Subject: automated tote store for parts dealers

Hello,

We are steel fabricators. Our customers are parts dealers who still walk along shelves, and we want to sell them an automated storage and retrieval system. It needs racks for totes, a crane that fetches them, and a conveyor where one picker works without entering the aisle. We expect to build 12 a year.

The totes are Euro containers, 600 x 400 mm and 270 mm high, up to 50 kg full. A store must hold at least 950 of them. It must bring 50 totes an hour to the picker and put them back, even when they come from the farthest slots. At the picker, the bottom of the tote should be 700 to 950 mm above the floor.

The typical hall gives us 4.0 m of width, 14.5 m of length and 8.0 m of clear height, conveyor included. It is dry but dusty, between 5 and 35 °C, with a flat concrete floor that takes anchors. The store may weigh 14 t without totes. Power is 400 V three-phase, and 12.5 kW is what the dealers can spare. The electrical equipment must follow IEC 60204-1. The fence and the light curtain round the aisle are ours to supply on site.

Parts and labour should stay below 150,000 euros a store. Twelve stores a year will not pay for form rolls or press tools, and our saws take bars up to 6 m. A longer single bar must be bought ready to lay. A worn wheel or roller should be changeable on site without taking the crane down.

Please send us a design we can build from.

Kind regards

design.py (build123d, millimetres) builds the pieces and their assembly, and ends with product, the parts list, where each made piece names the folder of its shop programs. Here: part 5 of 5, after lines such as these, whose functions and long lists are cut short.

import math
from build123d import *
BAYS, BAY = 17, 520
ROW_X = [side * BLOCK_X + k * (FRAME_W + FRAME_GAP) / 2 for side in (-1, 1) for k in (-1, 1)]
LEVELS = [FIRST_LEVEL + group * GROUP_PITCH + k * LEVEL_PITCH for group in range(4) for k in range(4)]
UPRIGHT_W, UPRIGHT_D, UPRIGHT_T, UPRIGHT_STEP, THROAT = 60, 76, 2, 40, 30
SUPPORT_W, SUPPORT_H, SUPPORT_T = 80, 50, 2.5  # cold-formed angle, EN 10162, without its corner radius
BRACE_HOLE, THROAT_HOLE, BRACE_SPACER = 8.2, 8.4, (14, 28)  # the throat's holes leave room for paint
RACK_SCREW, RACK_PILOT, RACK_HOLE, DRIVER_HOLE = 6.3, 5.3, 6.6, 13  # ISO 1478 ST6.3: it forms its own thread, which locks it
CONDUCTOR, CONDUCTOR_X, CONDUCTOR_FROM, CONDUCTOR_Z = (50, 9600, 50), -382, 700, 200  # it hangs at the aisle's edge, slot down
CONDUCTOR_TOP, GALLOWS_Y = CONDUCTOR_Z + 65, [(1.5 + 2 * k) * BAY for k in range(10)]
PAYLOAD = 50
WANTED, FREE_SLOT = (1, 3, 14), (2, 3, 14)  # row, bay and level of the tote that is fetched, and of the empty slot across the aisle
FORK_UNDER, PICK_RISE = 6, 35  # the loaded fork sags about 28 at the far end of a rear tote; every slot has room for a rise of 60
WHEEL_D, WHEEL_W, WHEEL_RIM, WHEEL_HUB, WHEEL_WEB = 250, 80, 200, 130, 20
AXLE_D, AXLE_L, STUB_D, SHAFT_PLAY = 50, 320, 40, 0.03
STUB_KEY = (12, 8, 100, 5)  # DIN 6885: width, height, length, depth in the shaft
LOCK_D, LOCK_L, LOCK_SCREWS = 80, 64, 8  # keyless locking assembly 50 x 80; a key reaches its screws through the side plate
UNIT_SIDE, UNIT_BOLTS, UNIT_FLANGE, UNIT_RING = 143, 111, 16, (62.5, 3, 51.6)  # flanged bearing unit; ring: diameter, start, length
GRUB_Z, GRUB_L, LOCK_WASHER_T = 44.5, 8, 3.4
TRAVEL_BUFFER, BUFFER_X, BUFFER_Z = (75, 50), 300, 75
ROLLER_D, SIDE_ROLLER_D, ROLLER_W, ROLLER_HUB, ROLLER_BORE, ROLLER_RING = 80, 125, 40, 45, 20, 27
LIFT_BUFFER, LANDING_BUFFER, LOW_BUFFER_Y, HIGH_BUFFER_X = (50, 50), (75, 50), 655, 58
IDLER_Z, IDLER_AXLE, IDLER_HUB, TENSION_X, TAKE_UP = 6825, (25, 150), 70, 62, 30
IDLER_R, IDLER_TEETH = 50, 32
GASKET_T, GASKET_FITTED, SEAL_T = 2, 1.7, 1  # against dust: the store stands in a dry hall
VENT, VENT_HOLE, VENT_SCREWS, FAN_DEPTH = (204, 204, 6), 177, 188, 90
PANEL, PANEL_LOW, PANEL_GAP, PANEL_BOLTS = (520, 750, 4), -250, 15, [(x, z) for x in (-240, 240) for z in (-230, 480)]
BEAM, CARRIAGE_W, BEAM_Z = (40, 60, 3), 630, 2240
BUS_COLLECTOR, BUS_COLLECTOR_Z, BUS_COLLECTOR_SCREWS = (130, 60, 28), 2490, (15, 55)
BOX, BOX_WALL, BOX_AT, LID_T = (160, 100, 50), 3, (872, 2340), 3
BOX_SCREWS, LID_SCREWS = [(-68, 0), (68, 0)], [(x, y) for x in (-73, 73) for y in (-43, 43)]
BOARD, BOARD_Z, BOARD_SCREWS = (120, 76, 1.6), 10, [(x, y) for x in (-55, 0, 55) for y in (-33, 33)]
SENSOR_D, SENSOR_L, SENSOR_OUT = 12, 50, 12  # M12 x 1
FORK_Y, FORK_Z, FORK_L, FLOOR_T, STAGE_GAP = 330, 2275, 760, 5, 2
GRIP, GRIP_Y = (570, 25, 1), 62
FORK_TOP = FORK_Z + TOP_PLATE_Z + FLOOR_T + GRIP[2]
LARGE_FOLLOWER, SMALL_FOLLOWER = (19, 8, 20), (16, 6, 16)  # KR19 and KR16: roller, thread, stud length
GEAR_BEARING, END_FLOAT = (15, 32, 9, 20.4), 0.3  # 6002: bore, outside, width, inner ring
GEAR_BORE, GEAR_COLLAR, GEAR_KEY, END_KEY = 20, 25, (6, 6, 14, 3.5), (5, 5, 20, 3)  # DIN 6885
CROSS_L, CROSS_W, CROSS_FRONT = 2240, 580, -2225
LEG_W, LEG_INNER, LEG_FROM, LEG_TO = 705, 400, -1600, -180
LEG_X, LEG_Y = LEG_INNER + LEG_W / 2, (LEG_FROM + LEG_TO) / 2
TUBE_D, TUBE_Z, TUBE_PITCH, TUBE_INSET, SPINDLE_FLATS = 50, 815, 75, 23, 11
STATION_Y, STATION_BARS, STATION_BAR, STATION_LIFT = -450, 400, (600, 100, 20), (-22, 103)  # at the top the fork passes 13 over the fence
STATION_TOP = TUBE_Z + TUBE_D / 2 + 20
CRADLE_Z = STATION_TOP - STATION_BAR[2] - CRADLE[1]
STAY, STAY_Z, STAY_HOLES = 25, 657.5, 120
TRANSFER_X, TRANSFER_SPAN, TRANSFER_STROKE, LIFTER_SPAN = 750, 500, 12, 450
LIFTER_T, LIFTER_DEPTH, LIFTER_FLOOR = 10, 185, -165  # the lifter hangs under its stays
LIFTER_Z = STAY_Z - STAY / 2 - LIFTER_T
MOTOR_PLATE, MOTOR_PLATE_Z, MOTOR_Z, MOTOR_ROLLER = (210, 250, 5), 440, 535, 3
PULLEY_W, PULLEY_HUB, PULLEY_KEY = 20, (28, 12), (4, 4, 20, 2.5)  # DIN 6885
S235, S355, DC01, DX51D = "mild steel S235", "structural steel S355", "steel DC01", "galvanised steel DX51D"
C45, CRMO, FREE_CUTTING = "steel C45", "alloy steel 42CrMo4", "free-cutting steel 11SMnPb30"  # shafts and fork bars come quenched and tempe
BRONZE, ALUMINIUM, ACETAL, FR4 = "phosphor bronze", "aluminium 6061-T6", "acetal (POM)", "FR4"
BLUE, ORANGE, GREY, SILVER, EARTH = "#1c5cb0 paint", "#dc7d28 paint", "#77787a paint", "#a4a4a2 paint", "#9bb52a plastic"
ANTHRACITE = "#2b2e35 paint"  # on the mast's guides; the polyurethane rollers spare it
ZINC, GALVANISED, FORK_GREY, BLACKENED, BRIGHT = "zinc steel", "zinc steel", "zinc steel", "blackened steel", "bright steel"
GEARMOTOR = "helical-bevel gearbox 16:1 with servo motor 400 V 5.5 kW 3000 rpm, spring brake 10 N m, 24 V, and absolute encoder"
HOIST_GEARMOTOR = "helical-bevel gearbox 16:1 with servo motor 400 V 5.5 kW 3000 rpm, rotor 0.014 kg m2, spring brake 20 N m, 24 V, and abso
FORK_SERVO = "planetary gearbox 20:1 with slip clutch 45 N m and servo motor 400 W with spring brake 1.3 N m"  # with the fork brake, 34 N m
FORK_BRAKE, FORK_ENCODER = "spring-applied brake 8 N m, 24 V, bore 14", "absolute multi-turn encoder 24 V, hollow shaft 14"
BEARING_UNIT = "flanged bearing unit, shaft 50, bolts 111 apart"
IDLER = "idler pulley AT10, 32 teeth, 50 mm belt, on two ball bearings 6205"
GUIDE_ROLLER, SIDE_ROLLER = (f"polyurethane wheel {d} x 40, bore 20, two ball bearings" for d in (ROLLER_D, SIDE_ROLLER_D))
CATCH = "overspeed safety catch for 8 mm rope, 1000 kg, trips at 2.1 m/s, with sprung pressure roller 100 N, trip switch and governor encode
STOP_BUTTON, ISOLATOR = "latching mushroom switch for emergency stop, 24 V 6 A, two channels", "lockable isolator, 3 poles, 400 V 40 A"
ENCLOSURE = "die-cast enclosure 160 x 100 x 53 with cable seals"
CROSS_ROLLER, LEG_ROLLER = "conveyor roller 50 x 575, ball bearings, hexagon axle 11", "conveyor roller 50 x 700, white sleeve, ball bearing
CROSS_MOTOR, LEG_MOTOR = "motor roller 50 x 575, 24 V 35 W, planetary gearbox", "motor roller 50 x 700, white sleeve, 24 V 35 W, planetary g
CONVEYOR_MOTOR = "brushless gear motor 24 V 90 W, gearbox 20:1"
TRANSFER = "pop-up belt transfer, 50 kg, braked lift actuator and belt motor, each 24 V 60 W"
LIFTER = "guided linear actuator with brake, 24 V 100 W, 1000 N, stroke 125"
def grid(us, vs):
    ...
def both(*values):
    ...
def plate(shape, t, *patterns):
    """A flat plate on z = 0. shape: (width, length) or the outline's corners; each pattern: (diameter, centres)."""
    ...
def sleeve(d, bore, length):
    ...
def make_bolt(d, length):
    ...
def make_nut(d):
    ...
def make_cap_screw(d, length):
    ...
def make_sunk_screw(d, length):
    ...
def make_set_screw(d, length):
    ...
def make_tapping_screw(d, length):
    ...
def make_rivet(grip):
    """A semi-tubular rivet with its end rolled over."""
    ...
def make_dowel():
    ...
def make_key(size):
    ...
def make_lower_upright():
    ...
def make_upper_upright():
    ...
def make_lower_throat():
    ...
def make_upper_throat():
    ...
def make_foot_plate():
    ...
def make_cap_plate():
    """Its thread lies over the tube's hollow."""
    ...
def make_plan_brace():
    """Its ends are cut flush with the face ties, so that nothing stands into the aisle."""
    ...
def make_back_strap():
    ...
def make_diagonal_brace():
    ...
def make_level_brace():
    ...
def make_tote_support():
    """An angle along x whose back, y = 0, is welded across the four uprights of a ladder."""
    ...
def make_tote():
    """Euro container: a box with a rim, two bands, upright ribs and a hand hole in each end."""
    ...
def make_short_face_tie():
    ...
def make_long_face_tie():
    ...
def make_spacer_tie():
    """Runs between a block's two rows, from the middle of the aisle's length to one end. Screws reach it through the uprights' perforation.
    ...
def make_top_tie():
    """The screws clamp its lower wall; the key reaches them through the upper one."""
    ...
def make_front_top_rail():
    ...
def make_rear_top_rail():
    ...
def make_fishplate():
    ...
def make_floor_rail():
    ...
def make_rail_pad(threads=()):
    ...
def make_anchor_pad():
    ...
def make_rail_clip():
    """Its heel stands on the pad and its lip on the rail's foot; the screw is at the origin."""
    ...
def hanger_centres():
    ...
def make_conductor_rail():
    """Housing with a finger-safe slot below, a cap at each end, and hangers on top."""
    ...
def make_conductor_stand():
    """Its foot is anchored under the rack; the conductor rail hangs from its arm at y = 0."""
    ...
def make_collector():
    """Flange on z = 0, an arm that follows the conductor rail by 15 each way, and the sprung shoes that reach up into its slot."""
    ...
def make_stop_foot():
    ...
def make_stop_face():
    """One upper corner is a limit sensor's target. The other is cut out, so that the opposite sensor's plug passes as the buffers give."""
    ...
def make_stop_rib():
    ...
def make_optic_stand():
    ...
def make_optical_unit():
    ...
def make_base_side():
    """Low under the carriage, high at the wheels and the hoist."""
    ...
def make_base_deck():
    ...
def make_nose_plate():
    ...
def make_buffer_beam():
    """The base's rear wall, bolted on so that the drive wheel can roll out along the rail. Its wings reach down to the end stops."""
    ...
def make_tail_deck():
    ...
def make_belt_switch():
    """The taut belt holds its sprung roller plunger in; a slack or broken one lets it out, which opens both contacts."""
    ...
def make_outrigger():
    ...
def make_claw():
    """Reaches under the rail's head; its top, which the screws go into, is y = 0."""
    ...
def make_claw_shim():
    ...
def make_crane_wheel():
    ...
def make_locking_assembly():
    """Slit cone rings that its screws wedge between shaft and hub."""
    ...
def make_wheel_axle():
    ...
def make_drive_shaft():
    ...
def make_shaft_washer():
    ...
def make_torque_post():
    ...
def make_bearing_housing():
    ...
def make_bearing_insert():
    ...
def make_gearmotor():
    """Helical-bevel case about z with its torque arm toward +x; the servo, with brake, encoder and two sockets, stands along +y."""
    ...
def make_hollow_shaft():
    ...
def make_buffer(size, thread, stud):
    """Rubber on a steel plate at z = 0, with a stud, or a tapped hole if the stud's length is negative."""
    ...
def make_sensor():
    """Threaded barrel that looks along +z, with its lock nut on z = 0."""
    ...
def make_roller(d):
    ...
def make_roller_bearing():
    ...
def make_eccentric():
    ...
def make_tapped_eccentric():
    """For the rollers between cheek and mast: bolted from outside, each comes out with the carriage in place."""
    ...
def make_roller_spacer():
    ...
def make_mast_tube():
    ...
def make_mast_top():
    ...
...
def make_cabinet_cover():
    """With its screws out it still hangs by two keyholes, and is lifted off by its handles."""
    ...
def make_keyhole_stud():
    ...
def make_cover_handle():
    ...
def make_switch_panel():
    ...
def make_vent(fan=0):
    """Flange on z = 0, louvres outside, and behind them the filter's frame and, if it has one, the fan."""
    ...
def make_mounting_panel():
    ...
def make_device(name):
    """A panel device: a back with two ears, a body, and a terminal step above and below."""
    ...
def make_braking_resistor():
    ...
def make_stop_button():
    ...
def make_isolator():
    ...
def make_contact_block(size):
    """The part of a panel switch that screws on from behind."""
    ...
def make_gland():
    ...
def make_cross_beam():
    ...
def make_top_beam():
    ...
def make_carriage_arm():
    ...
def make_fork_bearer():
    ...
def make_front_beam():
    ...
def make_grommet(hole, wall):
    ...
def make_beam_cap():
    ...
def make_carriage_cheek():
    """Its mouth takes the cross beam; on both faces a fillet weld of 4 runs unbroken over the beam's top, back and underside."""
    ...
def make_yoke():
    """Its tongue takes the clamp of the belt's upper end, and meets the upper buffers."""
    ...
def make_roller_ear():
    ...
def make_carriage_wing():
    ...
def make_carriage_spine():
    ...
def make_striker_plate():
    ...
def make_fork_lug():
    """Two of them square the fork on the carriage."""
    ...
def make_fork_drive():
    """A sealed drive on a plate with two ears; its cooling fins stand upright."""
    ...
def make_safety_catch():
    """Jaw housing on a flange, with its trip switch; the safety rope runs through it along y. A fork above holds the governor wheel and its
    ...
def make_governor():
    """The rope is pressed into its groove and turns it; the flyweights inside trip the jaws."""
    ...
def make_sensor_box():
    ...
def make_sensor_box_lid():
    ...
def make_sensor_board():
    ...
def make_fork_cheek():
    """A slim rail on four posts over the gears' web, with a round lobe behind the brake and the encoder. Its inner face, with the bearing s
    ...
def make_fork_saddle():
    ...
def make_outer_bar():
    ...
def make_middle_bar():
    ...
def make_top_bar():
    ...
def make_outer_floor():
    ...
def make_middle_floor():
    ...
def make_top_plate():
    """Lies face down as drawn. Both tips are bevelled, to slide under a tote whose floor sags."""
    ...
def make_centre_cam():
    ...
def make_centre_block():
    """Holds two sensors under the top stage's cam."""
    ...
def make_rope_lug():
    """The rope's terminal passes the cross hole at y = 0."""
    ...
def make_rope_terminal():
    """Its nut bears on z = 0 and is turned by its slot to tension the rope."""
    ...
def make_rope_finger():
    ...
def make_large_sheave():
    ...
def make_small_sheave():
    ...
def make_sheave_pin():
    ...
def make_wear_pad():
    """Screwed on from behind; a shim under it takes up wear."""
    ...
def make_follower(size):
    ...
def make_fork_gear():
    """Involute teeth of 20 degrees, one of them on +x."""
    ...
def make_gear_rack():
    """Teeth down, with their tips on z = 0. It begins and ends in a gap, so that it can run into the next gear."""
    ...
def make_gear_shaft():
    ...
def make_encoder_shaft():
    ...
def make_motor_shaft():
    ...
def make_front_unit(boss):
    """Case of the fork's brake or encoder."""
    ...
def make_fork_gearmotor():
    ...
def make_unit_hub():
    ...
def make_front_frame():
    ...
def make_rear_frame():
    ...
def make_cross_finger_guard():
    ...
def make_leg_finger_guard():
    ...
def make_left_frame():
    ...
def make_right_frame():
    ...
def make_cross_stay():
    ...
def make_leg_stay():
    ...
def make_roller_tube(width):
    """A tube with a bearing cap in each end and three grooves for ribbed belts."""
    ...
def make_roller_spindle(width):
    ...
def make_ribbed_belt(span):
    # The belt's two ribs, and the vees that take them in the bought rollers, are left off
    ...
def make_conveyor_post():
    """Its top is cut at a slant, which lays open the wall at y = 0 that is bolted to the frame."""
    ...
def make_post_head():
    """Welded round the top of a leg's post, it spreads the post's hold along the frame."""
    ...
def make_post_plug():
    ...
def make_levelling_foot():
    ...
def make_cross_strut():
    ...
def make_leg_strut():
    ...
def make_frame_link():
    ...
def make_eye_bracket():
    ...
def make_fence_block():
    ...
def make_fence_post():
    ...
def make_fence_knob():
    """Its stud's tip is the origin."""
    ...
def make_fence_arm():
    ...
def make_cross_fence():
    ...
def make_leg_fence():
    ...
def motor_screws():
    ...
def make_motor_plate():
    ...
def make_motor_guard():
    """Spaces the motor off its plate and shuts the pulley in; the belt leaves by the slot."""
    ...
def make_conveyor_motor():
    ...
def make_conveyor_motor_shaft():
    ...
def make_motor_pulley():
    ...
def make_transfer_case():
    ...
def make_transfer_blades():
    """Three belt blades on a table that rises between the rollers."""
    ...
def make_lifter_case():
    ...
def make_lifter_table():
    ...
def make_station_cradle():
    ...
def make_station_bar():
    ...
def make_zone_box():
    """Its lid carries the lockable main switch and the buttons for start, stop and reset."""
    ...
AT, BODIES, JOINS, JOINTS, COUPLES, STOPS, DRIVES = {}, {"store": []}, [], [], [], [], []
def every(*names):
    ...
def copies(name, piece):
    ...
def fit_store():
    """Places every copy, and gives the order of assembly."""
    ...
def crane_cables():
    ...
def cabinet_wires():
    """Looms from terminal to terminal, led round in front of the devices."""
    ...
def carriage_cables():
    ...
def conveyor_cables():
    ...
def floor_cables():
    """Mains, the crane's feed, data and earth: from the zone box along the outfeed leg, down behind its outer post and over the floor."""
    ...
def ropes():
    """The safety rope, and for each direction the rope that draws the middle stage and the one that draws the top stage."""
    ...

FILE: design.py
def work_cycle():
    """The fork reaches into the raised outfeed station; the crane runs down the aisle and back to the wanted slot, and draws its tote onto the carriage."""
    row, bay, level = WANTED
    touch = LEVELS[level] + SUPPORT_T - FORK_TOP - 0.1
    zones = ("conveyor motor", "picking zone", "right corner", "outfeed", "outfeed station", "infeed", "infeed station")
    moves = [({"travel": STATION_Y - FORK_Y, "lift": STATION_TOP + STATION_LIFT[1] - FORK_UNDER - FORK_TOP, "outfeed lift": STATION_LIFT[1]}, 0.8),
             ({"reach": -LEG_X / 3}, 0.5),
             ({"reach": 0}, 0.5),
             ({"travel": 9.5 * BAY - FORK_Y, "lift": LEVELS[7] - FORK_TOP, "outfeed lift": STATION_LIFT[0]}, 1.4),
             ({"travel": (bay + 0.5) * BAY - FORK_Y, "lift": touch - FORK_UNDER}, 1.4),
             ({"reach": ROW_X[row] / 3, "left transfer": TRANSFER_STROKE, "right transfer": TRANSFER_STROKE}, 0.8),
             ({"lift": touch}, 0.3),
             ({"reach": 0, "lift": touch + PICK_RISE, "tote": round(math.hypot(ROW_X[row], PICK_RISE), 2)}, 1.2)]
    return [{"move": move | {zone: -360 * (k + 1) for zone in zones}, "seconds": seconds} for k, (move, seconds) in enumerate(moves)]


def made(folder, material, finish):
    return {"folder": folder, "material": material, "finish": finish}


def unit(name, material, finish, grams, threads=None):
    return {"bought": name, "material": material, "finish": finish, "grams": grams} | ({"threads": threads} if threads else {})


def stud(d, pitch, start, end):
    return [{"male": True, "d": d, "pitch": pitch, "from": [0, 0, start], "to": [0, 0, end]}]


def tapped(d, pitch, centres, start, end):
    return [{"male": False, "d": d, "pitch": pitch, "from": [x, y, start], "to": [x, y, end]} for x, y in centres]


if __name__ == "__main__":
    order = fit_store()
    assembly = Compound(children=[
        *copies("Lower upright", make_lower_upright()),  # Lower upright
        *copies("Upper upright", make_upper_upright()),  # Upper upright
        *copies("Lower throat", make_lower_throat()),  # Lower throat
        *copies("Upper throat", make_upper_throat()),  # Upper throat
        *copies("Foot plate", make_foot_plate()),  # Foot plate
        *copies("Cap plate", make_cap_plate()),  # Cap plate
        *copies("Diagonal brace", make_diagonal_brace()),  # Diagonal brace
        *copies("Level brace", make_level_brace()),  # Level brace
        *copies("Plan brace", make_plan_brace()),  # Plan brace
        *copies("Back strap", make_back_strap()),  # Back strap
        *copies("Tote support", make_tote_support()),  # Tote support
        *copies("Short face tie", make_short_face_tie()),  # Short face tie
        *copies("Long face tie", make_long_face_tie()),  # Long face tie
        *copies("Spacer tie", make_spacer_tie()),  # Spacer tie
        *copies("Top tie", make_top_tie()),  # Top tie
        *copies("Front top rail", make_front_top_rail()),  # Front top rail
        *copies("Rear top rail", make_rear_top_rail()),  # Rear top rail
        *copies("Fishplate", make_fishplate()),  # Fishplate
        *copies("Rail pad", make_rail_pad()),  # Rail pad
        *copies("Anchor pad", make_anchor_pad()),  # Anchor pad
        *copies("Rail clip", make_rail_clip()),  # Rail clip
        *copies("Stop foot", make_stop_foot()),  # Stop foot
        *copies("Stop face", make_stop_face()),  # Stop face
        *copies("Stop rib", make_stop_rib()),  # Stop rib
        *copies("Optic stand", make_optic_stand()),  # Optic stand
        *copies("Conductor stand", make_conductor_stand()),  # Conductor stand
        *copies("Base side", make_base_side()),  # Base side
        *copies("Base deck", make_base_deck()),  # Base deck
        *copies("Nose plate", make_nose_plate()),  # Nose plate
        *copies("Buffer beam", make_buffer_beam()),  # Buffer beam
        *copies("Tail deck", make_tail_deck()),  # Tail deck
        *copies("Outrigger", make_outrigger()),  # Outrigger
        *copies("Claw", make_claw()),  # Claw
        *copies("Claw shim", make_claw_shim()),  # Claw shim
        *copies("Wheel axle", make_wheel_axle()),  # Wheel axle
        *copies("Drive shaft", make_drive_shaft()),  # Drive shaft
        *copies("Shaft washer", make_shaft_washer()),  # Shaft washer
        *copies("Torque post", make_torque_post()),  # Torque post
        *copies("Roller spacer", make_roller_spacer()),  # Roller spacer
        *copies("Eccentric", make_eccentric()),  # Eccentric
        *copies("Tapped eccentric", make_tapped_eccentric()),  # Tapped eccentric
        *copies("Mast tube", make_mast_tube()),  # Mast tube
        *copies("Mast foot", make_mast_foot()),  # Mast foot
        *copies("Mast cap", make_mast_cap()),  # Mast cap
        *copies("Mast top", make_mast_top()),  # Mast top
        *copies("Lower strip", make_lower_strip()),  # Lower strip
        *copies("Upper strip", make_upper_strip()),  # Upper strip
        *copies("Lower guide", make_lower_guide()),  # Lower guide
        *copies("Upper guide", make_upper_guide()),  # Upper guide
        *copies("Head plate", make_head_plate()),  # Head plate
        *copies("Idler hanger", make_idler_hanger()),  # Idler hanger
        *copies("Stop plate", make_stop_plate()),  # Stop plate
        *copies("Head beak", make_head_beak()),  # Head beak
        *copies("Head rib", make_head_rib()),  # Head rib
        *copies("Roller stool", make_roller_stool()),  # Roller stool
        *copies("Stool rib", make_stool_rib()),  # Stool rib
        *copies("Idler axle", make_idler_axle()),  # Idler axle
        *copies("Pedestal", make_pedestal()),  # Pedestal
        *copies("Cabinet table", make_cabinet_table()),  # Cabinet table
        *copies("Cabinet shell", make_cabinet_shell()),  # Cabinet shell
        *copies("Cabinet floor", make_cabinet_floor()),  # Cabinet floor
        *copies("Cabinet roof", make_cabinet_roof()),  # Cabinet roof
        *copies("Cabinet cover", make_cabinet_cover()),  # Cabinet cover
        *copies("Seam bar", make_seam_bar()),  # Seam bar
        *copies("Switch panel", make_switch_panel()),  # Switch panel
        *copies("Mounting panel", make_mounting_panel()),  # Mounting panel
        *copies("Limit flag", make_limit_flag()),  # Limit flag
        *copies("Front beam", make_front_beam()),  # Front beam
        *copies("Cross beam", make_cross_beam()),  # Cross beam
        *copies("Top beam", make_top_beam()),  # Top beam
        *copies("Carriage arm", make_carriage_arm()),  # Carriage arm
        *copies("Fork bearer", make_fork_bearer()),  # Fork bearer
        *copies("Beam cap", make_beam_cap()),  # Beam cap
        *copies("Carriage cheek", make_carriage_cheek()),  # Carriage cheek
        *copies("Yoke", make_yoke()),  # Yoke
        *copies("Roller ear", make_roller_ear()),  # Roller ear
        *copies("Carriage wing", make_carriage_wing()),  # Carriage wing
        *copies("Carriage spine", make_carriage_spine()),  # Carriage spine
        *copies("Striker plate", make_striker_plate()),  # Striker plate
        *copies("Fork lug", make_fork_lug()),  # Fork lug
        *copies("Sensor board", make_sensor_board()),  # Sensor board
        *copies("Fork cheek", make_fork_cheek()),  # Fork cheek
        *copies("Fork saddle", make_fork_saddle()),  # Fork saddle
        *copies("Outer bar", make_outer_bar()),  # Outer bar
        *copies("Middle bar", make_middle_bar()),  # Middle bar
        *copies("Top bar", make_top_bar()),  # Top bar
        *copies("Outer floor", make_outer_floor()),  # Outer floor
        *copies("Middle floor", make_middle_floor()),  # Middle floor
        *copies("Top plate", make_top_plate()),  # Top plate
        *copies("Centre cam", make_centre_cam()),  # Centre cam
        *copies("Centre block", make_centre_block()),  # Centre block
        *copies("Rope lug", make_rope_lug()),  # Rope lug
        *copies("Rope finger", make_rope_finger()),  # Rope finger
        *copies("Large sheave", make_large_sheave()),  # Large sheave
        *copies("Small sheave", make_small_sheave()),  # Small sheave
        *copies("Wear pad", make_wear_pad()),  # Wear pad
        *copies("Fork gear", make_fork_gear()),  # Fork gear
        *copies("Gear rack", make_gear_rack()),  # Gear rack
        *copies("Gear shaft", make_gear_shaft()),  # Gear shaft
        *copies("Encoder shaft", make_encoder_shaft()),  # Encoder shaft
        *copies("Motor shaft", make_motor_shaft()),  # Motor shaft
        *copies("Rear frame", make_rear_frame()),  # Rear frame
        *copies("Front frame", make_front_frame()),  # Front frame
        *copies("Left frame", make_left_frame()),  # Left frame
        *copies("Right frame", make_right_frame()),  # Right frame
        *copies("Cross stay", make_cross_stay()),  # Cross stay
        *copies("Leg stay", make_leg_stay()),  # Leg stay
        *copies("Conveyor post", make_conveyor_post()),  # Conveyor post
        *copies("Post plug", make_post_plug()),  # Post plug
        *copies("Post head", make_post_head()),  # Post head
        *copies("Cross strut", make_cross_strut()),  # Cross strut
        *copies("Leg strut", make_leg_strut()),  # Leg strut
        *copies("Frame link", make_frame_link()),  # Frame link
        *copies("Fence block", make_fence_block()),  # Fence block
        *copies("Fence post", make_fence_post()),  # Fence post
        *copies("Fence arm", make_fence_arm()),  # Fence arm
        *copies("Cross fence", make_cross_fence()),  # Cross fence
        *copies("Leg fence", make_leg_fence()),  # Leg fence
        *copies("Cross finger guard", make_cross_finger_guard()),  # Cross finger guard
        *copies("Leg finger guard", make_leg_finger_guard()),  # Leg finger guard
        *copies("Eye bracket", make_eye_bracket()),  # Eye bracket
        *copies("Motor plate", make_motor_plate()),  # Motor plate
        *copies("Motor guard", make_motor_guard()),  # Motor guard
        *copies("Motor pulley", make_motor_pulley()),  # Motor pulley
        *copies("Station cradle", make_station_cradle()),  # Station cradle
        *copies("Station bar", make_station_bar()),  # Station bar
        *copies("Tote", make_tote()),  # Tote
        *copies("Brace rivet", make_rivet(THROAT + 2 * UPRIGHT_T)),  # Brace rivet
        *copies("Fishplate bolt", make_bolt(8, 16)),  # Fishplate bolt
        *copies("Brace spacer", sleeve(BRACE_SPACER[0], BRACE_HOLE, BRACE_SPACER[1])),  # Brace spacer
        *copies("Panel spacer", sleeve(16, 8.4, PANEL_GAP)),  # Panel spacer
        *copies("Floor rail", make_floor_rail()),  # Floor rail
        *copies("Conductor rail", make_conductor_rail()),  # Conductor rail
        *copies("Collector", make_collector()),  # Collector
        *copies("Mast conductor", make_mast_conductor()),  # Mast conductor
        *copies("Mast collector", make_mast_collector()),  # Mast collector
        *copies("Optical unit", make_optical_unit()),  # Optical unit
        *copies("Crane wheel", make_crane_wheel()),  # Crane wheel
        *copies("Locking assembly", make_locking_assembly()),  # Locking assembly
        *copies("Cover gasket", make_cover_gasket()),  # Cover gasket
        *copies("Keyhole stud", make_keyhole_stud()),  # Keyhole stud
        *copies("Cover handle", make_cover_handle()),  # Cover handle
        *copies("Panel bolt seal", sleeve(14, 8.7, SEAL_T)),  # Panel bolt seal
        *copies("Earth bolt seal", sleeve(11, 6.7, SEAL_T)),  # Earth bolt seal
        *copies("Lock washer", sleeve(25.4, 17, LOCK_WASHER_T)),  # Lock washer
        *copies("Filter fan", make_vent(FAN_DEPTH)),  # Filter fan
        *copies("Outlet filter", make_vent()),  # Outlet filter
        *copies("Grip strip", plate(GRIP[:2], GRIP[2])),  # Grip strip
        *copies("Rope terminal", make_rope_terminal()),  # Rope terminal
        *copies("Pulley key", make_key(PULLEY_KEY)),  # Pulley key
        *copies("Stub key", make_key(STUB_KEY)),  # Stub key
        *copies("Gear key", make_key(GEAR_KEY)),  # Gear key
        *copies("End key", make_key(END_KEY)),  # End key
        *copies("Bearing housing", make_bearing_housing()),  # Bearing housing
        *copies("Bearing insert", make_bearing_insert()),  # Bearing insert
        *copies("Gearmotor", make_gearmotor()),  # Gearmotor
        *copies("Hollow shaft", make_hollow_shaft()),  # Hollow shaft
        *copies("Hoist gearmotor", make_gearmotor()),  # Hoist gearmotor
        *copies("Hoist hollow shaft", make_hollow_shaft()),  # Hoist hollow shaft
        *copies("Hoist pulley", make_pulley(LOCK_D, WHEEL_HUB)),  # Hoist pulley
        *copies("Idler pulley", make_pulley(33.7, IDLER_HUB, IDLER_R, IDLER_TEETH, IDLER_HUB)),  # Idler pulley
        *copies("Idler bearing", make_idler_bearing()),  # Idler bearing
        *copies("Lift belt", make_lift_belt()),  # Lift belt
        *copies("Belt clamp", make_belt_clamp()),  # Belt clamp
        *copies("Belt switch", make_belt_switch()),  # Belt switch
        *copies("Guide roller", make_roller(ROLLER_D)),  # Guide roller
        *copies("Guide roller bearing", make_roller_bearing()),  # Guide roller bearing
        *copies("Side roller", make_roller(SIDE_ROLLER_D)),  # Side roller
        *copies("Side roller bearing", make_roller_bearing()),  # Side roller bearing
        *copies("Front buffer", make_buffer(TRAVEL_BUFFER, 12, 32)),  # Front buffer
        *copies("Rear buffer", make_buffer(TRAVEL_BUFFER, 12, -14)),  # Rear buffer
        *copies("Lift buffer", make_buffer(LIFT_BUFFER, 10, 15)),  # Lift buffer
        *copies("Landing buffer", make_buffer(LANDING_BUFFER, 12, 20)),  # Landing buffer
        *copies("Sensor", make_sensor()),  # Sensor
        *copies("Slot sensor", make_sensor()),  # Slot sensor
        *copies("Centre sensor", make_sensor()),  # Centre sensor
        *copies("Grommet", make_grommet(16, BEAM[2])),  # Grommet
        *copies("Guide plug", make_guide_plug()),  # Guide plug
        *copies("Rope tensioner", make_rope_tensioner()),  # Rope tensioner
        *copies("Thimble", make_thimble()),  # Thimble
        *copies("Safety catch", make_safety_catch()),  # Safety catch
        *copies("Governor", make_governor()),  # Governor
        *copies("Gland", make_gland()),  # Gland
        *copies("Braking resistor", make_braking_resistor()),  # Braking resistor
        *copies("Stop button", make_stop_button()),  # Stop button
        *copies("Stop button contacts", make_contact_block((32, 40, 50))),  # Stop button contacts
        *copies("Isolator", make_isolator()),  # Isolator
        *copies("Isolator contacts", make_contact_block((54, 64, 60))),  # Isolator contacts
        *copies("Sensor box", make_sensor_box()),  # Sensor box
        *copies("Sensor box lid", make_sensor_box_lid()),  # Sensor box lid
        *copies("Sheave pin", make_sheave_pin()),  # Sheave pin
        *copies("Large follower", make_follower(LARGE_FOLLOWER)),  # Large follower
        *copies("Small follower", make_follower(SMALL_FOLLOWER)),  # Small follower
        *copies("Bearing inner ring", sleeve(GEAR_BEARING[3], GEAR_BEARING[0], GEAR_BEARING[2])),  # Bearing inner ring
        *copies("Bearing outer ring", sleeve(GEAR_BEARING[1], GEAR_BEARING[3] + 0.6, GEAR_BEARING[2])),  # Bearing outer ring
        *copies("Fork gearmotor", make_fork_gearmotor()),  # Fork gearmotor
        *copies("Fork gearmotor hub", make_unit_hub()),  # Fork gearmotor hub
        *copies("Fork brake", make_front_unit(40)),  # Fork brake
        *copies("Fork brake hub", make_unit_hub()),  # Fork brake hub
        *copies("Fork encoder", make_front_unit(56)),  # Fork encoder
        *copies("Fork encoder hub", make_unit_hub()),  # Fork encoder hub
        *copies("Cross roller tube", make_roller_tube(CROSS_W)),  # Cross roller tube
        *copies("Cross roller spindle", make_roller_spindle(CROSS_W)),  # Cross roller spindle
        *copies("Cross motor tube", make_roller_tube(CROSS_W)),  # Cross motor tube
        *copies("Cross motor spindle", make_roller_spindle(CROSS_W)),  # Cross motor spindle
        *copies("Leg roller tube", make_roller_tube(LEG_W)),  # Leg roller tube
        *copies("Leg roller spindle", make_roller_spindle(LEG_W)),  # Leg roller spindle
        *copies("Leg motor tube", make_roller_tube(LEG_W)),  # Leg motor tube
        *copies("Leg motor spindle", make_roller_spindle(LEG_W)),  # Leg motor spindle
        *copies("Roller belt", make_ribbed_belt(TUBE_PITCH)),  # Roller belt
        *copies("Motor belt", make_ribbed_belt(TUBE_Z - MOTOR_Z)),  # Motor belt
        *copies("Levelling foot", make_levelling_foot()),  # Levelling foot
        *copies("Fence knob", make_fence_knob()),  # Fence knob
        *copies("Conveyor motor", make_conveyor_motor()),  # Conveyor motor
        *copies("Conveyor motor shaft", make_conveyor_motor_shaft()),  # Conveyor motor shaft
        *copies("Transfer case", make_transfer_case()),  # Transfer case
        *copies("Transfer blades", make_transfer_blades()),  # Transfer blades

        *copies("Lifter case", make_lifter_case()),  # Lifter case
        *copies("Lifter table", make_lifter_table()),  # Lifter table
        *copies("Zone box", make_zone_box()),  # Zone box
        *copies("Servo drive", make_device("Servo drive")),  # Servo drive
        *copies("Fork drive", make_fork_drive()),  # Fork drive
        *copies("Mains filter", make_device("Mains filter")),  # Mains filter
        *copies("Power supply", make_device("Power supply")),  # Power supply
        *copies("Controller", make_device("Controller")),  # Controller
        *copies("Safety controller", make_device("Safety controller")),  # Safety controller
        *copies("Contactor", make_device("Contactor")),  # Contactor
        *copies("Breaker", make_device("Breaker")),  # Breaker
        *copies("Branch breaker", make_device("Branch breaker")),  # Branch breaker
        *copies("Terminal strip", make_device("Terminal strip")),  # Terminal strip
        *copies("Grub screw", make_set_screw(8, 8)),  # Grub screw
        *copies("Dowel", make_dowel()),  # Dowel
        *copies("Tie screw", make_tapping_screw(RACK_SCREW, 13)),  # Tie screw
        *copies("Earth screw", make_tapping_screw(RACK_SCREW, 13)),  # Earth screw
        *copies("Top bolt", make_cap_screw(8, 12)),  # Top bolt
        *copies("Clip screw", make_sunk_screw(10, 30)),  # Clip screw
        *copies("Rail bolt", make_bolt(10, 20)),  # Rail bolt
        *copies("Hanger bolt", make_bolt(8, 16)),  # Hanger bolt
        *copies("Unit screw", make_cap_screw(8, 25)),  # Unit screw
        *copies("Roller bolt", make_bolt(12, 65)),  # Roller bolt
        *copies("Cheek roller bolt", make_bolt(12, 40)),  # Cheek roller bolt
        *copies("Side roller bolt", make_bolt(12, 100)),  # Side roller bolt
        *copies("Bearing bolt", make_bolt(16, 35)),  # Bearing bolt
        *copies("Torque bolt", make_bolt(16, 120)),  # Torque bolt
        *copies("Beam bolt", make_bolt(10, 40)),  # Beam bolt
        *copies("Claw screw", make_cap_screw(8, 35)),  # Claw screw
        *copies("Guide screw", make_sunk_screw(8, 45)),  # Guide screw
        *copies("Mast bolt", make_bolt(20, 50)),  # Mast bolt
        *copies("Tension bolt", make_bolt(12, 120)),  # Tension bolt
        *copies("Thimble bolt", make_bolt(12, 70)),  # Thimble bolt
        *copies("Thimble nut", make_nut(12)),  # Thimble nut
        *copies("Head bolt", make_bolt(12, 35)),  # Head bolt
        *copies("Clamp screw", make_cap_screw(8, 30)),  # Clamp screw
        *copies("Cabinet bolt", make_bolt(10, 16)),  # Cabinet bolt
        *copies("Jam nut", make_nut(12)),  # Jam nut
        *copies("Earth bolt", make_bolt(6, 16)),  # Earth bolt
        *copies("Earth nut", make_nut(6)),  # Earth nut
        *copies("Stud nut", make_nut(5)),  # Stud nut
        *copies("Pad screw", make_sunk_screw(4, 30)),  # Pad screw
        *copies("Post set screw", make_set_screw(6, 6)),  # Post set screw
        *copies("Pulley set screw", make_set_screw(5, 8)),  # Pulley set screw
        *copies("Bar nut", make_nut(6)),  # Bar nut
        *copies("Device screw", make_cap_screw(4, 8)),  # Device screw
        *copies("Panel bolt", make_bolt(8, 30)),  # Panel bolt
        *copies("Panel nut", make_nut(8)),  # Panel nut
        *copies("Cover screw", make_tapping_screw(4.8, 13)),  # Cover screw
        *copies("Box screw", make_cap_screw(5, 10)),  # Box screw
        *copies("Collector screw", make_cap_screw(5, 25)),  # Collector screw
        *copies("Stop screw", make_cap_screw(5, 5)),  # Stop screw
        *copies("Stage screw", make_sunk_screw(5, 12)),  # Stage screw
        *copies("Lug screw", make_sunk_screw(4, 10)),  # Lug screw
        *copies("Long lug screw", make_sunk_screw(4, 25)),  # Long lug screw
        *copies("Cheek screw", make_cap_screw(8, 30)),  # Cheek screw
        *copies("Flange screw", make_cap_screw(5, 20)),  # Flange screw
        *copies("Long flange screw", make_cap_screw(5, 45)),  # Long flange screw
        *copies("Catch screw", make_cap_screw(8, 25)),  # Catch screw
        *copies("Board screw", make_cap_screw(3, 8)),  # Board screw
        *copies("Saddle screw", make_cap_screw(8, 16)),  # Saddle screw
        *copies("Stay bolt", make_bolt(10, 20)),  # Stay bolt
        *copies("Foot nut", make_nut(16)),  # Foot nut
        *copies("Frame bolt", make_bolt(8, 20)),  # Frame bolt
        *copies("Frame nut", make_nut(8)),  # Frame nut
        *copies("Fence screw", make_cap_screw(6, 40)),  # Fence screw
        *copies("Fence nut", make_nut(6)),  # Fence nut
        *copies("Motor screw", make_cap_screw(6, 75)),  # Motor screw
        *copies("Unit bolt", make_bolt(8, 35)),  # Unit bolt
        *copies("Cradle bolt", make_bolt(8, 12)),  # Cradle bolt
        *copies("Bar screw", make_sunk_screw(6, 30)),  # Bar screw
        *copies("Conductor screw", make_cap_screw(6, 25)),  # Conductor screw
    ])

    product = {
        "name": "Mini-load automated storage and retrieval system",
        "yearly": 12,
        "pieces": {
            "Lower upright": made("lower_upright", S235, BLUE),
            "Upper upright": made("upper_upright", S235, BLUE),
            "Lower throat": made("lower_throat", S235, BLUE),
            "Upper throat": made("upper_throat", S235, BLUE),
            "Foot plate": made("foot_plate", S235, BLUE),
            "Cap plate": made("cap_plate", S235, BLUE),
            "Diagonal brace": made("diagonal_brace", DX51D, GALVANISED),
            "Level brace": made("level_brace", DX51D, GALVANISED),
            "Plan brace": made("plan_brace", DX51D, GALVANISED),
            "Back strap": made("back_strap", DX51D, GALVANISED),
            "Tote support": made("tote_support", S235, BLUE),
            "Short face tie": made("short_face_tie", S235, BLUE),
            "Long face tie": made("long_face_tie", S235, BLUE),
            "Spacer tie": made("spacer_tie", S235, BLUE),
            "Top tie": made("top_tie", S235, BLUE),
            "Front top rail": made("front_top_rail", S235, GREY),
            "Rear top rail": made("rear_top_rail", S235, GREY),
            "Fishplate": made("fishplate", S235, GREY),
            "Rail pad": made("rail_pad", S235, GREY),
            "Anchor pad": made("anchor_pad", S235, GREY),
            "Rail clip": made("rail_clip", S235, ZINC),
            "Stop foot": made("stop_foot", S235, GREY),
            "Stop face": made("stop_face", S235, GREY),
            "Stop rib": made("stop_rib", S235, GREY),
            "Optic stand": made("optic_stand", S235, GREY),
            "Conductor stand": made("conductor_stand", S235, ZINC),
            "Base side": made("base_side", S355, ORANGE),
            "Base deck": made("base_deck", S355, ORANGE),
            "Nose plate": made("nose_plate", S355, ORANGE),
            "Buffer beam": made("buffer_beam", S355, ORANGE),
            "Tail deck": made("tail_deck", S355, ORANGE),
            "Outrigger": made("outrigger", S355, ORANGE),
            "Claw": made("claw", S355, ZINC),
            "Claw shim": made("claw_shim", DX51D, ZINC),
            "Wheel axle": made("wheel_axle", CRMO, BRIGHT),
            "Drive shaft": made("drive_shaft", CRMO, BRIGHT),
            "Shaft washer": made("shaft_washer", S235, ZINC),
            "Torque post": made("torque_post", S235, ZINC),
            "Roller spacer": made("roller_spacer", S235, ZINC),
            "Eccentric": made("eccentric", FREE_CUTTING, BLACKENED),
            "Tapped eccentric": made("tapped_eccentric", FREE_CUTTING, BLACKENED),
            "Mast tube": made("mast_tube", S355, ORANGE),
            "Mast foot": made("mast_foot", S355, ORANGE),
            "Mast cap": made("mast_cap", S355, ORANGE),
            "Mast top": made("mast_top", S355, ORANGE),
            "Lower strip": made("lower_strip", S235, ORANGE),
            "Upper strip": made("upper_strip", S235, ORANGE),
            "Lower guide": made("lower_guide", C45, ANTHRACITE),
            "Upper guide": made("upper_guide", C45, ANTHRACITE),
            "Head plate": made("head_plate", S355, ORANGE),
            "Idler hanger": made("idler_hanger", S355, ORANGE),
            "Stop plate": made("stop_plate", S355, ORANGE),
            "Head beak": made("head_beak", S355, ORANGE),
            "Head rib": made("head_rib", S355, ORANGE),
            "Roller stool": made("roller_stool", S355, ORANGE),
            "Stool rib": made("stool_rib", S355, ORANGE),
            "Idler axle": made("idler_axle", CRMO, BRIGHT),
            "Pedestal": made("pedestal", S355, ORANGE),
            "Cabinet table": made("cabinet_table", S355, ORANGE),
            "Cabinet shell": made("cabinet_shell", DC01, ORANGE),
            "Cabinet floor": made("cabinet_floor", S235, ORANGE),
            "Cabinet roof": made("cabinet_roof", S235, ORANGE),
            "Cabinet cover": made("cabinet_cover", DC01, ORANGE),
            "Seam bar": made("seam_bar", S235, ORANGE),
            "Switch panel": made("switch_panel", DC01, ORANGE),
            "Mounting panel": made("mounting_panel", S235, ZINC),
            "Limit flag": made("limit_flag", S235, ORANGE),
            "Front beam": made("front_beam", S355, ORANGE),
            "Cross beam": made("cross_beam", S355, ORANGE),
            "Top beam": made("top_beam", S355, ORANGE),
            "Carriage arm": made("carriage_arm", S355, ORANGE),
            "Fork bearer": made("fork_bearer", S355, ORANGE),
            "Beam cap": made("beam_cap", S235, ORANGE),
            "Carriage cheek": made("carriage_cheek", S355, ORANGE),
            "Yoke": made("yoke", S355, ORANGE),
            "Roller ear": made("roller_ear", S355, ORANGE),
            "Carriage wing": made("carriage_wing", S355, ORANGE),
            "Carriage spine": made("carriage_spine", S355, ORANGE),
            "Striker plate": made("striker_plate", S355, ORANGE),
            "Fork lug": made("fork_lug", S355, ORANGE),
            "Sensor board": made("sensor_board", FR4, "green"),
            "Fork cheek": made("fork_cheek", S355, FORK_GREY),
            "Fork saddle": made("fork_saddle", S355, FORK_GREY),
            "Outer bar": made("outer_bar", CRMO, BRIGHT),
            "Middle bar": made("middle_bar", CRMO, FORK_GREY),
            "Top bar": made("top_bar", CRMO, BRIGHT),
            "Outer floor": made("outer_floor", S355, FORK_GREY),
            "Middle floor": made("middle_floor", S355, FORK_GREY),
            "Top plate": made("top_plate", S355, FORK_GREY),
            "Centre cam": made("centre_cam", S235, ZINC),
            "Centre block": made("centre_block", S235, ZINC),
            "Rope lug": made("rope_lug", S355, ZINC),
            "Rope finger": made("rope_finger", S355, ZINC),
            "Large sheave": made("large_sheave", BRONZE, "bronze"),
            "Small sheave": made("small_sheave", BRONZE, "bronze"),
            "Wear pad": made("wear_pad", ACETAL, "white plastic"),
            "Fork gear": made("fork_gear", CRMO, BLACKENED),
            "Gear rack": made("gear_rack", CRMO, BLACKENED),
            "Gear shaft": made("gear_shaft", CRMO, BRIGHT),
            "Encoder shaft": made("encoder_shaft", CRMO, BRIGHT),
            "Motor shaft": made("motor_shaft", CRMO, BRIGHT),
            "Rear frame": made("rear_frame", S355, BLUE),
            "Front frame": made("front_frame", S355, BLUE),
            "Left frame": made("left_frame", S355, BLUE),
            "Right frame": made("right_frame", S355, BLUE),
            "Cross stay": made("cross_stay", S235, BLUE),
            "Leg stay": made("leg_stay", S235, BLUE),
            "Conveyor post": made("conveyor_post", S235, BLUE),
            "Post plug": made("post_plug", S235, BLUE),
            "Post head": made("post_head", S235, BLUE),
            "Cross strut": made("cross_strut", S235, BLUE),
            "Leg strut": made("leg_strut", S235, BLUE),
            "Frame link": made("frame_link", S235, BLUE),
            "Fence block": made("fence_block", ALUMINIUM, "aluminium"),
            "Fence post": made("fence_post", FREE_CUTTING, ZINC),
            "Fence arm": made("fence_arm", S355, SILVER),
            "Cross fence": made("cross_fence", S355, SILVER),
            "Leg fence": made("leg_fence", S355, SILVER),
            "Cross finger guard": made("cross_finger_guard", S235, BLUE),
            "Leg finger guard": made("leg_finger_guard", S235, BLUE),
            "Eye bracket": made("eye_bracket", S235, BLUE),
            "Motor plate": made("motor_plate", S235, BLUE),
            "Motor guard": made("motor_guard", S235, BLUE),
            "Motor pulley": made("motor_pulley", ALUMINIUM, "aluminium"),
            "Station cradle": made("station_cradle", S235, ZINC),
            "Station bar": made("station_bar", ACETAL, "#2a2a2a plastic"),
            "Tote": unit("Euro container 600 x 400 x 270", "PP", "#f4f3f1 plastic", 2200) | {"prop": True},
            "Brace rivet": unit("semi-tubular rivet 8 x 40, DIN 6791", "steel", ZINC, 17),
            "Fishplate bolt": {"bought": "ISO4017 M8x16"},
            "Brace spacer": unit("spacer sleeve 14 x 8.2 x 28", "steel", ZINC, 22),
            "Panel spacer": unit("spacer sleeve 16 x 8.4 x 15", "steel", ZINC, 17),
            "Floor rail": unit("rolled beam HEB 100, EN 10365, 11.5 m", "steel", GREY, 235000),
            "Conductor rail": unit("enclosed conductor rail, 4 poles, 400 V 60 A, IP23, 9.6 m, with end feed, end cap and hangers", "PVC", "grey plastic", 30000,
                                   tapped(8, 1.25, hanger_centres(), CONDUCTOR_TOP - CONDUCTOR_Z, CONDUCTOR[2])),
            "Collector": unit("current collector, 4 poles, 400 V 40 A", "PA6", "black plastic", 600),
            "Mast conductor": unit("multi-pole conductor bar, 8 poles, 400 V 25 A, IP2X, 6.1 m, with end feed", "PVC", "grey plastic", 14000),
            "Mast collector": unit("compact current collector, 8 poles, 400 V 25 A", "PA6", "black plastic", 300, tapped(5, 0.8, grid(BUS_COLLECTOR_SCREWS, [0]), 0, 12)),
            "Optical unit": unit("laser distance meter with optical Ethernet link, 24 V 6 W", "aluminium", "red paint", 1500),
            "Crane wheel": unit("drive wheel 250 x 80, polyurethane cast on an iron centre, bore 80 H7, 1500 kg", "cast iron", "#8a5a2b plastic", 11700),
            "Locking assembly": unit("self-centring cone clamping set (keyless locking assembly) 50 x 80, 2000 N m", "steel", BRIGHT, 1500),
            "Cover gasket": unit("self-adhesive EPDM sealing strip 2 thick, laid as a frame", "rubber", "black rubber", 200),
            "Keyhole stud": unit("shoulder screw 8 x 5, thread M5, head 13", "steel", ZINC, 6, stud(5, 0.8, 0, -9)),
            "Cover handle": unit("bow handle 120, with inserts M5", "PA6", "black plastic", 45, tapped(5, 0.8, handle_screws(), 0, 10)),
            "Panel bolt seal": unit("bonded sealing washer 8.7 x 14 x 1", "steel", ZINC, 0.6),
            "Earth bolt seal": unit("bonded sealing washer 6.7 x 11 x 1", "steel", ZINC, 0.4),
            "Lock washer": unit("wedge-locking washer pair 16", "steel", ZINC, 7),
            "Filter fan": unit("filter fan 204 x 204, 24 V 6 W, 105 m3/h, IP54", "ABS", "light grey plastic", 800),
            "Outlet filter": unit("outlet filter 204 x 204, IP54", "ABS", "light grey plastic", 280),
            "Grip strip": unit("self-adhesive anti-slip strip 25 x 1", "rubber", "grey rubber", 22),
            "Rope terminal": unit("swaged threaded terminal for 2 mm rope, with self-locking slotted round nut", "steel", BRIGHT, 2),
            "Pulley key": unit("parallel key DIN6885 A 4 x 4 x 20", "steel", BRIGHT, 2),
            "Stub key": unit("parallel key DIN6885 A 12 x 8 x 100", "steel", BRIGHT, 73),
            "Gear key": unit("parallel key DIN6885 A 6 x 6 x 14", "steel", BRIGHT, 4),
            "End key": unit("parallel key DIN6885 A 5 x 5 x 20", "steel", BRIGHT, 3),
            "Bearing housing": unit(BEARING_UNIT, "cast iron", GREY, 1900),
            "Bearing insert": unit(BEARING_UNIT, "steel", BRIGHT, 450, [{"male": False, "d": 8, "pitch": 1.25, "from": [-UNIT_RING[0] / 2, 0, GRUB_Z], "to": [-AXLE_D / 2, 0, GRUB_Z]}]),
            "Gearmotor": unit(GEARMOTOR, "cast iron", "dark grey paint", 66500),
            "Hollow shaft": unit(GEARMOTOR, "steel", BRIGHT, 1500),
            "Hoist gearmotor": unit(HOIST_GEARMOTOR, "cast iron", "dark grey paint", 69000),
            "Hoist hollow shaft": unit(HOIST_GEARMOTOR, "steel", BRIGHT, 1500),
            "Hoist pulley": unit("timing pulley AT10, 50 teeth, 50 mm belt, bore 80 H7", "aluminium", "aluminium", 2750),
            "Idler pulley": unit(IDLER, "aluminium", "aluminium", 1400),
            "Idler bearing": unit(IDLER, "steel", BRIGHT, 250),
            "Lift belt": unit("timing belt AT10, 50 wide, steel cords, 13.5 m", "polyurethane", "black rubber", 4000) | {"flexible": True},
            "Belt clamp": unit("toothed clamp plate AT10, 50 mm belt", "aluminium", "aluminium", 250),
            "Belt switch": unit("slack-belt safety switch with roller plunger, 24 V, two channels", "zinc", "yellow paint", 220),
            "Guide roller": unit(GUIDE_ROLLER, "polyurethane", "#4a4a50 plastic", 620),
            "Guide roller bearing": unit(GUIDE_ROLLER, "steel", BRIGHT, 90),
            "Side roller": unit(SIDE_ROLLER, "polyurethane", "#4a4a50 plastic", 1400),
            "Side roller bearing": unit(SIDE_ROLLER, "steel", BRIGHT, 90),
            "Front buffer": unit("rubber buffer 75 x 50, stud M12", "rubber", "black rubber", 380, stud(12, 1.75, 0, -32)),
            "Rear buffer": unit("rubber buffer 75 x 50, tapped M12", "rubber", "black rubber", 360, tapped(12, 1.75, [(0, 0)], 0, 14)),
            "Lift buffer": unit("rubber buffer 50 x 50, stud M10", "rubber", "black rubber", 160, stud(10, 1.5, 0, -15)),
            "Landing buffer": unit("rubber buffer 75 x 50, 70 Shore A, stud M12 x 20", "rubber", "black rubber", 370, stud(12, 1.75, 0, -20)),
            "Sensor": unit("photoelectric sensor M12 x 1, 24 V PNP, with lock nut and plug", "brass", "nickel", 30, stud(12, 1, 0, SENSOR_OUT - SENSOR_L)),
            "Slot sensor": unit("photoelectric sensor M12 x 1, 24 V PNP, with lock nut and moulded lead", "brass", "nickel", 30, stud(12, 1, 0, SENSOR_OUT - SENSOR_L)),
            "Centre sensor": unit("inductive safety sensor M12 x 1, range 4, 24 V PNP, with lock nut and plug", "brass", "nickel", 30, stud(12, 1, 0, SENSOR_OUT - SENSOR_L)),
            "Grommet": unit("edge grommet for a 16 mm hole in a 3 mm wall", "rubber", "black rubber", 1.2),
            "Guide plug": unit("brass cap plug 18 x 4 for the screw holes of guide rails", "brass", "brass", 8),
            "Rope tensioner": unit("sprung rope anchor for 8 mm rope, 500 N, with setting nut and stud M10", "steel", ZINC, 650, stud(10, 1.5, 0, -17)),
            "Thimble": unit("solid rope thimble for 8 mm rope", "steel", ZINC, 1250),
            "Safety catch": unit(CATCH, "steel", ORANGE, 4200),
            "Governor": unit(CATCH, "steel", "dark grey paint", 900),
            "Gland": unit("cable gland M20 x 1.5", "PA6", "grey plastic", 12, stud(20, 1.5, 0, -8)),
            "Braking resistor": unit("braking resistor 47 ohm 1 kW with thermal switch", "aluminium", "aluminium", 4000),
            "Stop button": unit(STOP_BUTTON, "PA6", "red plastic", 30, stud(22, 1.5, 0, -13)),
            "Stop button contacts": unit(STOP_BUTTON, "PA6", "grey plastic", 32, tapped(22, 1.5, [(0, 0)], 0, 12)),
            "Isolator": unit(ISOLATOR, "PA6", "red plastic", 60, stud(22, 1.5, 0, -13)),
            "Isolator contacts": unit(ISOLATOR, "PA6", "grey plastic", 180, tapped(22, 1.5, [(0, 0)], 0, 12)),
            "Sensor box": unit(ENCLOSURE, "aluminium", ORANGE, 430, tapped(4, 0.7, LID_SCREWS, BOX[2], BOX[2] - 12) + tapped(3, 0.5, BOARD_SCREWS, BOARD_Z, BOARD_Z - 8)),
            "Sensor box lid": unit(ENCLOSURE, "aluminium", ORANGE, 130),
            "Sheave pin": unit("hardened oversize dowel 6.03 x 12", "steel", BRIGHT, 3),
            "Large follower": unit("cam follower KR19 PP", "steel", BRIGHT, 29, stud(8, 1.25, -LARGE_FOLLOWER[2] / 2, -LARGE_FOLLOWER[2])),
            "Small follower": unit("cam follower KR16 PP", "steel", BRIGHT, 19, stud(6, 1, -SMALL_FOLLOWER[2] / 2, -SMALL_FOLLOWER[2])),
            "Bearing inner ring": {"bought": "BEARING 6002"},
            "Bearing outer ring": {"bought": "BEARING 6002"},
            "Fork gearmotor": unit(FORK_SERVO, "aluminium", "grey paint", 2500),
            "Fork gearmotor hub": unit(FORK_SERVO, "steel", BRIGHT, 85),
            "Fork brake": unit(FORK_BRAKE, "steel", "light grey paint", 1200),
            "Fork brake hub": unit(FORK_BRAKE, "steel", BRIGHT, 85),
            "Fork encoder": unit(FORK_ENCODER, "aluminium", "light grey paint", 400),
            "Fork encoder hub": unit(FORK_ENCODER, "steel", BRIGHT, 85),
            "Cross roller tube": unit(CROSS_ROLLER, "steel", GALVANISED, 1050),
            "Cross roller spindle": unit(CROSS_ROLLER, "steel", ZINC, 480),
            "Cross motor tube": unit(CROSS_MOTOR, "steel", GALVANISED, 1300),
            "Cross motor spindle": unit(CROSS_MOTOR, "steel", ZINC, 1100),
            "Leg roller tube": unit(LEG_ROLLER, "steel", "#f4f4f4 plastic", 1400),
            "Leg roller spindle": unit(LEG_ROLLER, "steel", ZINC, 580),
            "Leg motor tube": unit(LEG_MOTOR, "steel", "#f4f4f4 plastic", 1650),
            "Leg motor spindle": unit(LEG_MOTOR, "steel", ZINC, 1200),
            "Roller belt": unit("elastic ribbed belt 2 PJ 286", "rubber", "light grey rubber", 5),
            "Motor belt": unit("elastic ribbed belt 2 PJ 690", "rubber", "light grey rubber", 12),
            "Levelling foot": unit("levelling foot M16 x 90, base 116", "steel", "chrome", 700, stud(16, 2, 40, 130)),
            "Fence knob": unit("star knob 40, stud M6 x 12", "PA6", "black plastic", 18, stud(6, 1, 0, 12)),
            "Conveyor motor": unit(CONVEYOR_MOTOR, "aluminium", "black paint", 3200, tapped(6, 1, motor_screws(), 0, -14)),
            "Conveyor motor shaft": unit(CONVEYOR_MOTOR, "steel", BRIGHT, 80),
            "Transfer case": unit(TRANSFER, "steel", BLUE, 14000, tapped(8, 1.25, grid(both(TRANSFER_SPAN / 2), both(STAY_HOLES / 2)), 0, 18)),
            "Transfer blades": unit(TRANSFER, "aluminium", "grey paint", 7000),
            "Lifter case": unit(LIFTER, "aluminium", BLUE, 6000, tapped(8, 1.25, grid(both(STAY_HOLES / 2), both(LIFTER_SPAN / 2)), LIFTER_T, 0)),
            "Lifter table": unit(LIFTER, "steel", BRIGHT, 2500, tapped(8, 1.25, grid(both(45), both(45)), CRADLE_Z - LIFTER_Z, CRADLE_Z - LIFTER_Z - 9)),
            "Zone box": unit("power supply 400 V to 24 V 40 A with controller for 16 conveyor drives, main switch, start, stop and reset buttons, breakers, safety relay and contactors", "aluminium", BLUE, 5000),
            "Servo drive": unit("servo drive 400 V 7.5 kW, 16 A, 32 A peak, brake output, safe torque off", "PC-ABS V0", "dark grey plastic", 5700),
            "Fork drive": unit("servo drive 400 V 750 W, 2 A, 6 A peak, IP65, two brake outputs, safe stop, 12 safe inputs, safety bus", "aluminium", "dark grey paint", 1900),
            "Mains filter": unit("mains filter 3 x 400 V 36 A", "PC-ABS V0", "light grey plastic", 1400),
            "Power supply": unit("power supply 400 V to 24 V 10 A, with electronic fuses", "PC-ABS V0", "light grey plastic", 900),
            "Controller": unit("PLC 24 V, 16 inputs, industrial Ethernet", "PC-ABS V0", "light grey plastic", 500),
            "Safety controller": unit("safety controller 24 V, two channels, safe speed and position monitoring", "PC-ABS V0", "light grey plastic", 300),
            "Contactor": unit("contactor 400 V 38 A, coil 24 V", "PC-ABS V0", "light grey plastic", 450),
            "Breaker": unit("circuit breaker, 3 poles, C32", "PC-ABS V0", "light grey plastic", 380),
            "Branch breaker": unit("circuit breaker, 3 poles, C6", "PC-ABS V0", "light grey plastic", 350),
            "Terminal strip": unit("rail with 48 terminal blocks and earth terminals", "PC-ABS V0", "light grey plastic", 700),
            "Grub screw": {"bought": "ISO4026 M8x8"},
            "Dowel": {"bought": "ISO2338 6x30"},
            "Tie screw": {"bought": "TAPPING 6.3x13"},
            "Earth screw": {"bought": "TAPPING 6.3x13"},
            "Top bolt": {"bought": "ISO4762 M8x12"},
            "Clip screw": {"bought": "ISO10642 M10x30"},
            "Rail bolt": {"bought": "ISO4017 M10x20"},
            "Hanger bolt": {"bought": "ISO4017 M8x16"},
            "Unit screw": {"bought": "ISO4762 M8x25"},
            "Roller bolt": {"bought": "ISO4017 M12x65"},
            "Cheek roller bolt": {"bought": "ISO4017 M12x40"},
            "Side roller bolt": {"bought": "ISO4017 M12x100"},
            "Bearing bolt": {"bought": "ISO4017 M16x35"},
            "Torque bolt": {"bought": "ISO4017 M16x120"},
            "Beam bolt": {"bought": "ISO4017 M10x40"},
            "Claw screw": {"bought": "ISO4762 M8x35"},
            "Guide screw": {"bought": "ISO10642 M8x45"},
            "Mast bolt": {"bought": "ISO4017 M20x50"},
            "Tension bolt": {"bought": "ISO4017 M12x120"},
            "Thimble bolt": {"bought": "ISO4017 M12x70"},
            "Thimble nut": {"bought": "ISO4032 M12"},
            "Head bolt": {"bought": "ISO4017 M12x35"},
            "Clamp screw": {"bought": "ISO4762 M8x30"},
            "Cabinet bolt": {"bought": "ISO4017 M10x16"},
            "Jam nut": {"bought": "ISO4032 M12"},
            "Earth bolt": {"bought": "ISO4017 M6x16"},
            "Earth nut": {"bought": "ISO4032 M6"},
            "Stud nut": {"bought": "ISO4032 M5"},
            "Pad screw": {"bought": "ISO10642 M4x30"},
            "Post set screw": {"bought": "ISO4026 M6x6"},
            "Pulley set screw": {"bought": "ISO4026 M5x8"},
            "Bar nut": {"bought": "ISO4032 M6"},
            "Device screw": {"bought": "ISO4762 M4x8"},
            "Panel bolt": {"bought": "ISO4017 M8x30"},
            "Panel nut": {"bought": "ISO4032 M8"},
            "Cover screw": {"bought": "TAPPING 4.8x13"},
            "Box screw": {"bought": "ISO4762 M5x10"},
            "Collector screw": {"bought": "ISO4762 M5x25"},
            "Stop screw": {"bought": "ISO4762 M5x5"},
            "Stage screw": {"bought": "ISO10642 M5x12"},
            "Lug screw": {"bought": "ISO10642 M4x10"},
            "Long lug screw": {"bought": "ISO10642 M4x25"},
            "Cheek screw": {"bought": "ISO4762 M8x30"},
            "Flange screw": {"bought": "ISO4762 M5x20"},
            "Long flange screw": {"bought": "ISO4762 M5x45"},
            "Catch screw": {"bought": "ISO4762 M8x25"},
            "Board screw": {"bought": "ISO4762 M3x8"},
            "Saddle screw": {"bought": "ISO4762 M8x16"},
            "Stay bolt": {"bought": "ISO4017 M10x20"},
            "Foot nut": {"bought": "ISO4032 M16"},
            "Frame bolt": {"bought": "ISO4017 M8x20"},
            "Frame nut": {"bought": "ISO4032 M8"},
            "Fence screw": {"bought": "ISO4762 M6x40"},
            "Fence nut": {"bought": "ISO4032 M6"},
            "Motor screw": {"bought": "ISO4762 M6x75"},
            "Unit bolt": {"bought": "ISO4017 M8x35"},
            "Cradle bolt": {"bought": "ISO4017 M8x12"},
            "Bar screw": {"bought": "ISO10642 M6x30"},
            "Conductor screw": {"bought": "ISO4762 M6x25"},
        },
        "bodies": BODIES,
        "joins": JOINS,
        "joints": JOINTS,
        "stops": STOPS,
        "couples": COUPLES,
        "drives": DRIVES,
        "tools": [{"on": "Top plate-1", "at": [0, FORK_Y, FORK_TOP], "payload_kg": PAYLOAD}],
        # 400 V, 3 phases and earth, 32 A: zone box, conductor rail, collector, terminal strip, isolator, breaker, filter, two contactors in series, drives.
        # 24 V, 10 A: Power supply-1, behind Branch breaker-1, for controller, safety controller, brakes, fan, sensors and the optical unit.
        # Travel: Servo drive-1 (32 A peak) to Gearmotor-1; motor and brake by the orange 4 x 2.5 + 2 x 1 mm2, encoder by the green lead.
        # Its ramps are held to 1 m/s2 and its force to 1600 N, which the drive wheel passes at any height of the carriage.
        # Lift: Servo drive-2 to Hoist gearmotor-1 likewise; it trips on overload at 3500 N of belt pull. Both drives share their DC link and the braking resistor.
        # Carriage: the mast conductor's eight poles bring 3 phases from Branch breaker-2, earth, 24 V and the safety bus to the collector and Fork drive-1.
        # Reach: Fork drive-1 (6 A peak) by a hybrid cable to the fork's servo with its own brake, and on to the fork brake and encoder.
        # Sensors 3 and 4 (overhang), 5 (tote present), 6 (lift limits), both slot sensors (slot occupied, and the support's edge for fine positioning)
        # and Centre sensor-2 plug into the sensor board, whose 10-core cable reaches Fork drive-1's safe inputs.
        # Centre sensor-1, the safety catch's trip switch and the governor's encoder reach those inputs by leads of their own.
        # Stop button-1, Belt switch-1, Optical unit-1 and, over the terminal strip, sensors 1 and 2 (travel limits) go to the safety controller.
        # It checks the travel motor's encoder against the laser and the hoist motor's against the governor, holds both axes to 0.3 m/s before the
        # rubber buffers, keeps the fork above the conveyor's posts at the station, and bars travel unless both centre sensors see the top stage's cam.
        # A stop button, a slack belt, a tripped catch or readings that differ make a stop of category 1, IEC 60204-1: the drives ramp down, then
        # the brakes close, the torque goes off and both contactors drop.
        # Stop buttons 2 and 3, on the conveyor, go to the zone box, which cuts the conveyor, stops the crane likewise and then cuts the conductor rail.
        # Conveyor, 24 V, 40 A: the zone box feeds six motor rollers, the gear motor, two transfers, two lifters and sensors 7 to 15.
        # A tote that has left sensor 8 creeps into the right corner at 0.1 m/s, and stops within 3 of its middle as it clears sensor 9.
        # Earth wires: terminal strip to panel, both covers and the crane's frame; zone box, bolted to the conveyor, to the rail and both rack blocks.
        # Leads that run together are one cable, without their ring lugs, ferrules and ties
        "cables": crane_cables() + cabinet_wires() + carriage_cables() + conveyor_cables() + floor_cables() + ropes(),
        "order": order,
        "show": work_cycle(),
        "carries": [{"on": ["Top plate-1"], "newtons": PAYLOAD * 10}],
        "stands": False,  # floor anchors, and the fence and light curtain that must shut the aisle, belong to the site
        "mounted": every("Foot plate", "Rail pad", "Anchor pad", "Stop foot", "Optic stand", "Conductor stand", "Levelling foot"),
        "spec": {"grams": 11_700_000, "volts": 400, "watts": 12500},
    }
